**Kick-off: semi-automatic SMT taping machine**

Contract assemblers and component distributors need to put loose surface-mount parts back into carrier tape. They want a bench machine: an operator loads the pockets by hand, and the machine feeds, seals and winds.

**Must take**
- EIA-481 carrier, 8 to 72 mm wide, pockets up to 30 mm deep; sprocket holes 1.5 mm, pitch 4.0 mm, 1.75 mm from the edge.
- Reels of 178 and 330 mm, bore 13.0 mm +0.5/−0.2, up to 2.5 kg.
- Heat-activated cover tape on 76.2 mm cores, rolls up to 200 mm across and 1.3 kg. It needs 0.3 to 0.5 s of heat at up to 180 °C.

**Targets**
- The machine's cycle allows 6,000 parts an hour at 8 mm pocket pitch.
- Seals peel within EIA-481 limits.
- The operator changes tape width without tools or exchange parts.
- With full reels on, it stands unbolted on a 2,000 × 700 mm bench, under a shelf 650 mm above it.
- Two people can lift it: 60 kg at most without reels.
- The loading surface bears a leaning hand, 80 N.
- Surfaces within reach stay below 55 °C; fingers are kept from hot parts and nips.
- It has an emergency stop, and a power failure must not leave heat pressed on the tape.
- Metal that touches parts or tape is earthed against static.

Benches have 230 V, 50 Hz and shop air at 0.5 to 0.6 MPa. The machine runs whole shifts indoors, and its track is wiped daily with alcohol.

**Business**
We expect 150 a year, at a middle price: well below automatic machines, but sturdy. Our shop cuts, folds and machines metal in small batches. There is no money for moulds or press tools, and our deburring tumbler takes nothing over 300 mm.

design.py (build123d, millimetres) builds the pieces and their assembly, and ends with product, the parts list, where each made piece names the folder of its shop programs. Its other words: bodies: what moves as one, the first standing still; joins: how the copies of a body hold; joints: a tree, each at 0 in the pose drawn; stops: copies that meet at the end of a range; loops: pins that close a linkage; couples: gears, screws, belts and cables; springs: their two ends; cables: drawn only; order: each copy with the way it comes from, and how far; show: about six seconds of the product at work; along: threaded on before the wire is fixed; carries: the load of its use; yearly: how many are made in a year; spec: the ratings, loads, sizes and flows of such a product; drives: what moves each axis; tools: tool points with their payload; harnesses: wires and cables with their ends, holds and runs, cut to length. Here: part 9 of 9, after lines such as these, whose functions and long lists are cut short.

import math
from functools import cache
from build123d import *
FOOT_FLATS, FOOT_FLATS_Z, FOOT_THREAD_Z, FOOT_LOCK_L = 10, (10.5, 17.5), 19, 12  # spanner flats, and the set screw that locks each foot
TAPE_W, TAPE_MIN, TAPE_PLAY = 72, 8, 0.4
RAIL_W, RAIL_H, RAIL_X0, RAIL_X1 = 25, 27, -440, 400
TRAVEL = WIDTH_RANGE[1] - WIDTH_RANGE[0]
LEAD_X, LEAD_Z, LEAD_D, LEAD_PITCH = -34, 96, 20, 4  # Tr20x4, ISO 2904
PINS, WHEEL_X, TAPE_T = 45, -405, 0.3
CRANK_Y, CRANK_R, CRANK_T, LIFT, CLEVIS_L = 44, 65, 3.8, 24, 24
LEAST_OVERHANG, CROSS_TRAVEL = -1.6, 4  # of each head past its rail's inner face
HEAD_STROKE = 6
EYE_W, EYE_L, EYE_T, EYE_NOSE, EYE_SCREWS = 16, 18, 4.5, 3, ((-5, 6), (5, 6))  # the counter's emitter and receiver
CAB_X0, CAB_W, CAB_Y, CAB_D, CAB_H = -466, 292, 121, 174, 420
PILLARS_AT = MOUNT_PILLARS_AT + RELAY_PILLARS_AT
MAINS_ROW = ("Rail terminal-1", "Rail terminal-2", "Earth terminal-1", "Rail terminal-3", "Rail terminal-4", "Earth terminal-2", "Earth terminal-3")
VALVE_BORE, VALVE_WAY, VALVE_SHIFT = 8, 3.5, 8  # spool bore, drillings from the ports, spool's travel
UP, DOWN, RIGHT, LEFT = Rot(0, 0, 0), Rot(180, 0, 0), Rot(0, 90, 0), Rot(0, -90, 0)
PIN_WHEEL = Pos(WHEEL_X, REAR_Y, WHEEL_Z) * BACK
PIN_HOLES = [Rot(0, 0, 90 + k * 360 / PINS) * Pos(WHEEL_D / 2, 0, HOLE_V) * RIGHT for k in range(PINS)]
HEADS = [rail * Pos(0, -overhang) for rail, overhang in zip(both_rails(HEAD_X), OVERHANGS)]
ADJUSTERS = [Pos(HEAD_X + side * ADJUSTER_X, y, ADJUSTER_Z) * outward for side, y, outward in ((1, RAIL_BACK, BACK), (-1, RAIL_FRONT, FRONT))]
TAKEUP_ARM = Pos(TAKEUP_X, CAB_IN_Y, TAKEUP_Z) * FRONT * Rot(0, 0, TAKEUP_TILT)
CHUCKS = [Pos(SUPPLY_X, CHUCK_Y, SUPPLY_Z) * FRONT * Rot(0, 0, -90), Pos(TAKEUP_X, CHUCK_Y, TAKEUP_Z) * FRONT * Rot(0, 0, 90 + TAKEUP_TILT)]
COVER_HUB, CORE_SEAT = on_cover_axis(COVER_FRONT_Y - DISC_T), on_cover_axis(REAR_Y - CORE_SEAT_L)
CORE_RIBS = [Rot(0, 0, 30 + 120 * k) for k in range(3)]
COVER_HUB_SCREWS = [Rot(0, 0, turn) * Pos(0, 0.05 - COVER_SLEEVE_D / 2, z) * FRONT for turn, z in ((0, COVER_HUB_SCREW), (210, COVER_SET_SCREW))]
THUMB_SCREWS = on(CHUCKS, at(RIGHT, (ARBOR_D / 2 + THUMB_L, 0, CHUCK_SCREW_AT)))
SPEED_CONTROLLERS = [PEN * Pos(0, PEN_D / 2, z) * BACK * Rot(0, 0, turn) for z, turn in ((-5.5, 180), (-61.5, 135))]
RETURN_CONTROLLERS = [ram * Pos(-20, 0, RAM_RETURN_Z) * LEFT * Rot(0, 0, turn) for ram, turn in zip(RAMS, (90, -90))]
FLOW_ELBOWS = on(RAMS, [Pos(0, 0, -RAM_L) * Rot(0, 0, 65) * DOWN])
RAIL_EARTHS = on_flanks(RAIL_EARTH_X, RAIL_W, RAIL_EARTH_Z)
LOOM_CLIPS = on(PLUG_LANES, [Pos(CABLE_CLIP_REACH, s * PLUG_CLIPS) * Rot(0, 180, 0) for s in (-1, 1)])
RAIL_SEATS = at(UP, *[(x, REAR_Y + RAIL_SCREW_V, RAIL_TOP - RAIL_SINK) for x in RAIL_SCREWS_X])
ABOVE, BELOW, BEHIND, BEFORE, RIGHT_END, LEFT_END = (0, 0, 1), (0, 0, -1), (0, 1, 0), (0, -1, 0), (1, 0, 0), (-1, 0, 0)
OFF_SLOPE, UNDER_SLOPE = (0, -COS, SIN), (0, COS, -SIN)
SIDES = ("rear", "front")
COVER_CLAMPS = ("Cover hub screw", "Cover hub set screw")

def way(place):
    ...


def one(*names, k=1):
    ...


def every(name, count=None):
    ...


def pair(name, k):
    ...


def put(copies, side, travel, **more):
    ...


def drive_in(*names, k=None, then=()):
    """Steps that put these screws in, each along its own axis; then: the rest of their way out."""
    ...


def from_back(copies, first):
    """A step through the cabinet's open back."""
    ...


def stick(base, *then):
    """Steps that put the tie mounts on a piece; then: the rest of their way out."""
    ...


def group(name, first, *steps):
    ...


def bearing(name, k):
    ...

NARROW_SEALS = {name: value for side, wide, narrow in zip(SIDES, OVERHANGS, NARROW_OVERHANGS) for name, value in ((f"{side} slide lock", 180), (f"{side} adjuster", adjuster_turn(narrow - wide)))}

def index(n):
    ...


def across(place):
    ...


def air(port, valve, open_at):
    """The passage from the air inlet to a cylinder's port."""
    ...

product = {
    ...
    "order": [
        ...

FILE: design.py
        # Base
        group("supply arm", "Supply beam-1", put("Supply upright-1", ABOVE, 10), put("Arm foot-1", BEHIND, 10)),
        group("right end", "Right end plate-1", put("Right foot strip-1", BELOW, 10), *drive_in("Strip screw", k=2), put("@supply arm", RIGHT_END, 30), *drive_in("Arm foot screw"),
              put(one("Regulator body", "Regulator knob"), LEFT_END, 35), put("Regulator nut-1", RIGHT_END, 30),
              put("Supply fitting-1", LEFT_END, 10), put(["Supply fitting-2", "Outlet fitting-1"], BEHIND, 10)),
        group("left end", "Left end plate-1", put("Left foot strip-1", BELOW, 10), *drive_in("Strip screw", k=1), put("Air inlet-1", LEFT_END, 30), put("Air inlet nut-1", RIGHT_END, 30),
              put(one("Pedal socket shell", "Pedal socket insert", "Pedal socket pins"), RIGHT_END, 15), put("Pedal socket nut-1", LEFT_END, 15)),
        put("@right end", RIGHT_END, 80), put("@left end", LEFT_END, 50), *drive_in("End plate screw"), put("Trough cap-1", ABOVE, 10), *drive_in("Trough cap screw"),
        group("front side", "Front side plate-1", *stick("Front side plate"),
              put("Knob seat-1", OFF_SLOPE, 10), *drive_in("Knob seat screw"), put(one("Gauge case", "Gauge dial"), OFF_SLOPE, 40), put("Gauge ring-1", UNDER_SLOPE, 36),
              put(one("Speed pot body", "Speed pot shaft"), UNDER_SLOPE, 15), put("Speed pot nut-1", OFF_SLOPE, 15), put("Speed dial-1", OFF_SLOPE, 15)),
        group("rear side", "Rear side plate-1", *stick("Rear side plate")), group("short side", "Short side plate-1", *stick("Short side plate", (0, -40, 0))),
        put("@front side", BEFORE, 50), put("@rear side", BEHIND, 50), put("@short side", BEHIND, 50), *drive_in("Side plate screw", "Rib foot screw"),
        *drive_in("Corner screw", then=[(-30, -45, 0), (0, 0, -50)]),
        put("Knob shaft-1", OFF_SLOPE, 25), *drive_in("Joint set screw", k=2, then=[(10, 0, 0), (0, 20, 0), (0, 0, -100)]), put("Width knob-1", OFF_SLOPE, 20), *drive_in("Knob set screw"),
        # Rails and sealing heads
        *[step for k, side in ((1, "Rear"), (2, "Front")) for step in (
            group(f"head plate {k}", f"Head plate-{k}", put(f"Lead tube-{k}", BELOW, 10), put([f"Head clip-{k}", *pair("Head earth washer", k)], BELOW, 10), *drive_in("Head clip screw", "Head earth screw", k=k)),
            group(f"head {k}", f"Sealing shoe-{k}", put(one("Heater rod", "Heater end plug", "Heater leads", k=k), across(HEADS[k - 1]), 45), put(f"Thermal fuse-{k}", across(HEADS[k - 1]), 25),
                  put(f"Shoe earth washer-{k}", ABOVE, 5), *drive_in("Heater set screw", "Shoe earth screw", k=k),
                  put(f"Thermocouple-{k}", (BEHIND, BEFORE)[k - 1], 8), put(f"Insulator-{k}", ABOVE, 10), put(f"@head plate {k}", ABOVE, 10), put(pair("Shoe spring washer", k), ABOVE, 5), *drive_in("Shoe screw", k=k)),
            group(f"adjuster {k}", f"Adjuster plate-{k}", put(f"Wave washer-{k}", way(ADJUSTERS[k - 1]), 5), put(f"Adjusting screw-{k}", way(ADJUSTERS[k - 1]), 20), put(f"Adjuster clip-{k}", ABOVE, 10)),
            group(f"anvil {k}", f"Anvil-{k}", put(pair("Anvil bush", k), ABOVE, 10)),
            group(f"rail {k}", f"{side} rail-1", put([f"Seal cylinder body-{k}", *pair("Seal cylinder rod", k)], BELOW, 65), put(pair("Slide sleeve", k), ABOVE, 70),
                  put(f"@anvil {k}", ABOVE, 55), *drive_in("Cylinder screw", "Slide lock screw", k=k), put(f"@adjuster {k}", way(ADJUSTERS[k - 1]), 15), *drive_in("Adjuster plate screw", k=k),
                  put(f"@head {k}", ABOVE, 95), *drive_in("Head plate screw", k=k),
                  *[put(every("Rail dowel", 2), BELOW, 10)] * (k == 1)),
            put(f"@rail {k}", ABOVE, 90), *[put(every("Rail washer", len(RAIL_SEATS)), ABOVE, 10)] * (k == 1), *drive_in(f"{side} rail screw"), put(f"Flow elbow-{k}", BELOW, 8), {"put": [f"Return controller-{k}"], "path": [(-8, 0, 0), (0, (-30, 30)[k - 1], 0), (25, 0, 0), (0, 0, -90)]})],
        *[put(copy, way(place), 5) for copy, place in zip(every("Loom clip", 4), LOOM_CLIPS)], *drive_in("Loom clip screw"),
        *[put(copy, way(place), 5) for copy, place in zip(every("Rail earth washer", 2), RAIL_EARTHS)], *drive_in("Rail earth screw"),
        put(every("Hold-down strip", 2), ABOVE, 10), *drive_in("Hold-down screw"), put("Pressure block-1", ABOVE, 10), *drive_in("Pressure block screw"),
        put("Lock block-1", ABOVE, 45), *drive_in("Lock block screw"), put("Lock screw-1", RIGHT_END, 20),
        # Feed. Each bearing is pressed onto the bare shaft by its inner ring; the set then goes into its seat by the outer rings and their spacer.
        group("feed set", "Feed shaft-1", put(bearing("Feed", 2), BEHIND, 60), put("Feed circlip-1", BEHIND, 50), put("Bearing spacer-1", BEFORE, 50), put(bearing("Feed", 1), BEFORE, 35)),
        group("rear bearings", "Rear bearing seat-1", put("@feed set", BEFORE, 80)),
        put("@rear bearings", BEHIND, 30), *drive_in("Rear seat screw"),
        group("front wheel", "Front bearing seat-1", put(bearing("Wheel", 2), BEHIND, 20), put(bearing("Wheel", 1), BEHIND, 12), put("Driven wheel-1", BEHIND, 22), put("Wheel circlip-1", BEFORE, 6)),
        put("@front wheel", BELOW, 40), *drive_in("Front seat screw"),
        group("pin wheel", "Pin wheel-1", *[put(pin, way(PIN_WHEEL * hole), 5) for pin, hole in zip(every("Feed pin", PINS), PIN_HOLES)]),
        put("Wheel shroud-1", BELOW, 30), *drive_in("Shroud screw"),
        put("@pin wheel", BEFORE, 30), *drive_in("Wheel set screw"), put("Coupling-1", BEHIND, 20),
        put("Exit guide-1", ABOVE, 10), *drive_in("Exit guide screw"), {"put": ["Cylinder bracket-1"], "path": [(0, 17, 0), (0, 0, 95)]}, *drive_in("Bracket screw"),
        put(one("Roller cylinder body", "Roller cylinder rod"), BELOW, 60), put("Roller cylinder nut-1", ABOVE, 50), put("Clevis nut-1", ABOVE, 15), put("Clevis-1", ABOVE, 15), put(every("Speed controller", 2), BEHIND, 8),
        *[step for k in (1, 2) for step in (group(f"post {k}", f"Roller post-{k}", put(f"Post bush-{k}", BEHIND, 15)), put(f"@post {k}", ABOVE, 20))],
        *drive_in("Post screw", then=[(36, 0, 0), (0, 0, -100)]),
        put("Stop rod-1", BEFORE, 190), *drive_in("Stop rod set screw", "Stop rod grip screw"),
        group("roller", "Roller core-1", put("Roller tyre-1", BEFORE, 85), put(bearing("Roller", 1), BEFORE, 8), put("Roller axle-1", BEHIND, 95), put(bearing("Roller", 2), BEHIND, 18),
              put("Roller arm-1", BEFORE, 12), put("Roller arm-2", BEHIND, 12), put("Nip guard-1", ABOVE, 25), *drive_in("Nip guard screw", "Axle set screw")),
        put("@roller", ABOVE, 30), put("Roller crank-1", ABOVE, 30), put("Rock shaft-1", BEHIND, 245), put("Rock circlip-1", BEHIND, 6), *drive_in("Arm set screw"), put("Clevis pin-1", BEHIND, 12), put("Clevis clip-1", ABOVE, 10),
        # Guides, sensors and tables
        put("Guide post-1", BEHIND, 10), *drive_in("Guide post screw"), put(every("Tape guide rod", 2), BEFORE, 15), *drive_in("Guide clamp screw"),
        put("Guide collar-2", BEFORE, 90), put("Guide collar-1", BEFORE, 20), *drive_in("Collar set screw"), put(every("Collar knob", 2), ABOVE, 6),
        {"put": ["Hole emitter-1"], "path": [(0, -EYE_L - 4, 0), (0, 0, 2 * RAIL_H)]}, *drive_in("Hole sensor screw", k=1, then=[(0, 0, RAIL_H)]),
        group("counter", "Counter bracket-1", put("Counter block-1", ABOVE, 10), *drive_in("Counter block screw"), put("Hole sensor-1", ABOVE, 12), *drive_in("Hole sensor screw", k=2),
              put("Counter box-1", ABOVE, 25), *drive_in("Counter box screw")),
        put("@counter", BEHIND, 40), *drive_in("Counter bracket screw"),
        put("Sensor seat-1", BEHIND, 10), *drive_in("Sensor seat screw"),
        group("support", "Table support-1", put(every("Support nut", 2), BELOW, 5)), put("@support", ABOVE, 10), *drive_in("Support foot screw"),
        put(one("Rear table", "Front table"), ABOVE, 60), *drive_in("Table screw", "Table edge screw", "Support top screw"), put(every("Entry lip", 2), ABOVE, 10), *drive_in("Lip screw"),
        put("Sensor rod-1", ABOVE, 20), *drive_in("Sensor rod screw"),
        group("pocket sensor", "Sensor arm-1", put("Pocket fibre head-1", ABOVE, 32), put("Sensor nut-1", BELOW, 28)),
        put("@pocket sensor", ABOVE, 15), *drive_in("Sensor arm screw"),
        # Cabinet
        group("cabinet", "Cabinet shell-1", put(every("Cover guide", 2), BEFORE, 20), put("Cabinet front-1", BEFORE, 20), put("Cabinet side-1", RIGHT_END, 20), put(every("Cover nut", 2), LEFT_END, 5),
              from_back([*every("Inlet nut", 2), "Earth stud-1"], (25, 0, 0)), from_back(["Earth stud-2"], (0, 0, 30)), put("Earth stud-3", BEHIND, 10),  # the weldment is coated at this stage
              put(every("Side grommet", 2), RIGHT_END, 8), put("Front grommet-1", BEFORE, 10),
              *stick("Cabinet front"), *stick("Cabinet shell", (0, 0, 30), (0, CAB_D, 0)),
              put("Fibre amplifier-1", BEFORE, 10), *drive_in("Amplifier screw"), put(every("Pillar", len(PILLARS_AT)), BEHIND, 20), *drive_in("Pillar screw"),
              put("Take-up arm-1", way(TAKEUP_ARM * LEFT), 90), *drive_in("Take-up arm screw")),
        put("@cabinet", BEHIND, 120), *drive_in("Cabinet deck screw"),
        from_back(["Foot cap-1"], (0, 0, 30)), *drive_in("Foot cap screw", then=[(0, 0, 20), (0, CAB_D, 0)]),
        put(every("Foot", 4), BELOW, 35), put(every("Foot pad", 4), BELOW, 10), *drive_in("Foot set screw", then=[(-FOOT_LOCK_L, 0, 0)]),
        put("Cover arm-1", BEFORE, 10), put(every("Cover arm washer", 2), BEHIND, 5), *drive_in("Cover arm screw"),
        *[step for k in (1, 2) for step in (put(one("Temperature controller case", "Temperature controller digits", "Temperature controller terminals", k=k), BEFORE, 90),
                                            put(f"Temperature controller clamp-{k}", BEHIND, 90))],
        group("operator panel", "Operator panel-1", put(one("Touch panel housing", "Touch panel screen"), BEFORE, 40),
              *[{"put": [copy], "path": [(4 * s, 0, 0), (0, 40, 0)]} for copy, s in zip(every("Panel clip", 4), (1, 1, -1, -1))], *drive_in("Jack screw"),
              put(one("Emergency stop body", "Emergency stop head"), BEFORE, 30), put("Emergency stop nut-1", BEHIND, 30), put("Emergency stop contacts-1", BEHIND, 30),
              put(one("Start barrel", "Start button"), BEFORE, 30), put("Start nut-1", BEHIND, 30), put("Start blocks-1", BEHIND, 30)),
        put("@operator panel", BEFORE, 60), put(every("Panel washer", 4), BEFORE, 5), *drive_in("Panel screw"),
        group("relays", "Relay plate-1", *[put(one("Solid state relay base", "Solid state relay body", "Solid state relay terminals", "Solid state relay lamp", k=k), BEHIND, 10) for k in (1, 2)],
              *drive_in("Relay screw"), put("Earth washer-1", BEHIND, 5), *drive_in("Earth screw", k=1)),
        group("controls", "Mounting plate-1", put(one("Long mounting rail", "Short mounting rail"), BEHIND, 10), *drive_in("Mounting rail screw"),
              *[put(copy, RIGHT_END, 250) for copy in one("Circuit breaker", "Contactor", "Logic controller")],  # these also latch on and off from the front
              *[put(copy, RIGHT_END, 100) for copy in (*MAINS_ROW, "Terminal partition-1", "Sensor terminals-1")],
              put(["Rail end clip-1", "Rail end clip-3"], LEFT_END, 30), put(["Rail end clip-2", "Rail end clip-4"], RIGHT_END, 30),
              put(one("Power supply", "Power supply cover"), BEHIND, 10), put(every("Supply washer", 4), BEFORE, 5), *drive_in("Power supply screw"),
              put("Stepper driver-1", BEHIND, 10), *drive_in("Unit screw"), put(every("Duct", 2), BEHIND, 10), *drive_in("Duct screw"),
              put(every("Board pillar", 4), BEHIND, 10), *drive_in("Board pillar screw"), put("Interface board-1", BEHIND, 10), *drive_in("Board screw")),
        put("@controls", BEHIND, 125), *drive_in("Mounting plate screw"), put(one("Mains inlet", "Mains rocker"), LEFT_END, 40), *drive_in("Inlet screw"),
        put(one("Feed motor caps", "Feed motor stator", "Feed motor shaft", "Feed motor leads"), BEHIND, 200), *drive_in("Feed motor screw"), *drive_in("Coupling screw", then=[(10, 0, 0), (0, 0, 40), (-100, 0, 0)]),
        {"put": ["Coupling guard-1"], "path": [(0, 0, 50), (0, -10, 0), (-100, 0, 0)]}, *drive_in("Coupling guard screw"), put("@relays", BEHIND, 125), *drive_in("Relay plate screw"),
        # Supply spindle. The front bearing is pressed onto the bare spindle, then into the housing by its outer ring; a sleeve drives the rear one by both rings, with spindle and housing on the anvil.
        group("supply set", "Supply spindle-1", put(bearing("Supply", 1), BEHIND, 75)),

        group("supply bearings", "Supply housing-1", put("@supply set", BEFORE, 75), put(bearing("Supply", 2), BEHIND, 20), put("Supply circlip-1", BEHIND, 8),
              put("Drag spring-1", BEFORE, 30), put("Drag plunger-1", BEFORE, 15), put("Drag felt-1", BEFORE, 5)),
        put("@supply bearings", BEFORE, 12), *drive_in("Supply housing screw"),
        group("supply disc", "Supply hub-1", put("Supply disc-1", BEFORE, 5), *drive_in("Supply disc screw")), put("@supply disc", BEFORE, 240), *drive_in("Hub set screw", k=1),
        # Take-up; its bearings go on as the supply spindle's do
        group("take-up set", "Take-up spindle-1", put(bearing("Take-up", 1), BEHIND, 45)),
        group("take-up bearings", "Take-up housing-1", put("@take-up set", BEFORE, 45), put(bearing("Take-up", 2), BEHIND, 40), put("Take-up circlip-1", BEHIND, 35)),
        put("@take-up bearings", BEFORE, 10), *drive_in("Take-up housing screw"),
        group("winder", "Motor cup-1", put(one("Winder gearbox", "Winder motor", "Winder shaft"), BEHIND, 45), *drive_in("Winder screw")),
        put("@winder", BEHIND, 45), *drive_in("Cup set screw", "Winder set screw"),
        group("take-up disc", "Take-up hub-1", put("Take-up disc-1", BEFORE, 5), put("Reel boss-1", BEFORE, 5), *drive_in("Reel boss screw"), put("Reel felt-1", BEFORE, 5)),
        put("@take-up disc", BEFORE, 275), *drive_in("Hub set screw", k=2),
        *[step for k in (1, 2) for step in (
            group(f"chuck {k}", f"Chuck disc-{k}", put(f"Chuck plate-{k}", BEHIND, 5), *drive_in("Chuck plate screw", k=k), put(f"Chuck sleeve-{k}", BEHIND, 70),
                  put(f"Chuck pin-{k}", across(CHUCKS[k - 1]), 10), put(f"Chuck spring-{k}", BEFORE, 60), put(f"Chuck ring-{k}", BEFORE, 20), put(f"Thumb screw-{k}", way(THUMB_SCREWS[k - 1]), 15),
                  *[put("Reel felt-2", BEHIND, 5)] * (k == 2)),
            put(f"@chuck {k}", BEFORE, 200))],
        # Cover tape holder
        put("Cover spindle seat-1", BEFORE, 10), *drive_in("Cover seat screw"), put("Cover spindle-1", BEFORE, 30), *drive_in("Cover clamp screw"),
        put("Cover collar-1", BEFORE, 205), *drive_in("Cover collar set screw"), put("Cover felt-1", BEFORE, 195),
        group("front cover disc", "Cover hub-1", put("Front cover disc-1", BEHIND, 5), *drive_in("Cover disc screw")),
        group("cover roll", "Cover sleeve-1", put("Cover bush-1", BEHIND, 15), put("Cover bush-2", BEFORE, 20), put("Core grip-1", BEFORE, 110),
              *[put(copy, across(CORE_SEAT * turn), 15) for copy, turn in zip(every("Core rib", 3), CORE_RIBS)], *drive_in("Core rib screw"), put("Rear cover disc-1", BEHIND, 10),
              put("@front cover disc", BEFORE, 80), *drive_in(*COVER_CLAMPS),
              *[put(f"Cover knob-{k}", way(COVER_HUB * place), 6) for k, place in enumerate(COVER_HUB_SCREWS, 1)]),
        put("@cover roll", BEFORE, 190), put("Cover felt-2", BEFORE, 80), put("Brake disc-1", BEFORE, 75), put("Brake spring-1", BEFORE, 70), put("Brake nut-1", BEFORE, 40),
        # After the wiring
        *[step for name in ("Stud washer", "Earth nut") for step in (from_back(one(name), (22, 0, 0)), from_back(one(name, k=2), (0, 0, 22)), put(f"{name}-3", BEHIND, 12))],
        *[step for k, outward in ((1, BEHIND), (2, BEFORE)) for step in (
            group(f"guard {k}", f"Shoe guard-{k}", put(f"Guard back-{k}", outward, 5)), put(f"@guard {k}", ABOVE, 60), put(pair("Guard washer", k), outward, 3), *drive_in("Guard screw", k=k, then=[(0, 20 * outward[1], 0), (0, 0, 70), (0, -120, 0)]),
            put(f"Head cover-{k}", ABOVE, 10), *drive_in("Head cover screw", k=k))],
        put(every("Duct lid", 2), BEHIND, 10), put("Back cover-1", RIGHT_END, 295), *drive_in("Back cover screw"),
    ],
    "show": [
        {"move": {"rail lock": -360, "roller lift": LIFT, "rear slide lock": 180, "front slide lock": 180}, "seconds": 0.8},
        {"move": {"width screw": 360 * (TAPE_W - 24) / LEAD_PITCH} | NARROW_SEALS, "seconds": 1.8},
        {"move": {"rail lock": 0, "rear slide lock": 0, "front slide lock": 0, "lift valve": VALVE_SHIFT, "roller lift": 0, "speed dial": 60}, "seconds": 0.6},
        *[step for n in (1, 2, 3) for step in (
            {"move": index(n), "seconds": 0.4}, {"move": {"seal valve": VALVE_SHIFT, "rear seal": HEAD_STROKE, "front seal": HEAD_STROKE}, "seconds": 0.3},
            {"move": {"seal valve": 0, "rear seal": 0, "front seal": 0}, "seconds": 0.2})],
        {"move": index(15), "seconds": 1.5, "steady": True},
    ],
    "spec": {"grams": 50000, "size": [1642, 543, 549], "volts": 230, "watts": 320, "bar": 3, "range_c": [20, 200], "rpm": 60,
             "hot": {"Heater rod-1": 200, "Heater rod-2": 200},
             "work": [{"drive": "width screw", "by": "hand", "out": "track width", "travel": TRAVEL},
                      *[{"drive": f"{side} adjuster", "by": "finger", "out": f"{side} seal line", "travel": CROSS_TRAVEL} for side in SIDES]],
             "flows": [*[air(elbow, "seal valve", VALVE_SHIFT) for elbow in FLOW_ELBOWS], *[air(port, "seal valve", 0) for port in RETURN_CONTROLLERS],
                       air(SPEED_CONTROLLERS[0], "lift valve", 0), air(SPEED_CONTROLLERS[1], "lift valve", VALVE_SHIFT)],
             "mates": [["Supply spindle-1", "reel arbor"], ["Take-up spindle-1", "reel arbor"], ["Rear rail-1", "tape track 72"]]},
}
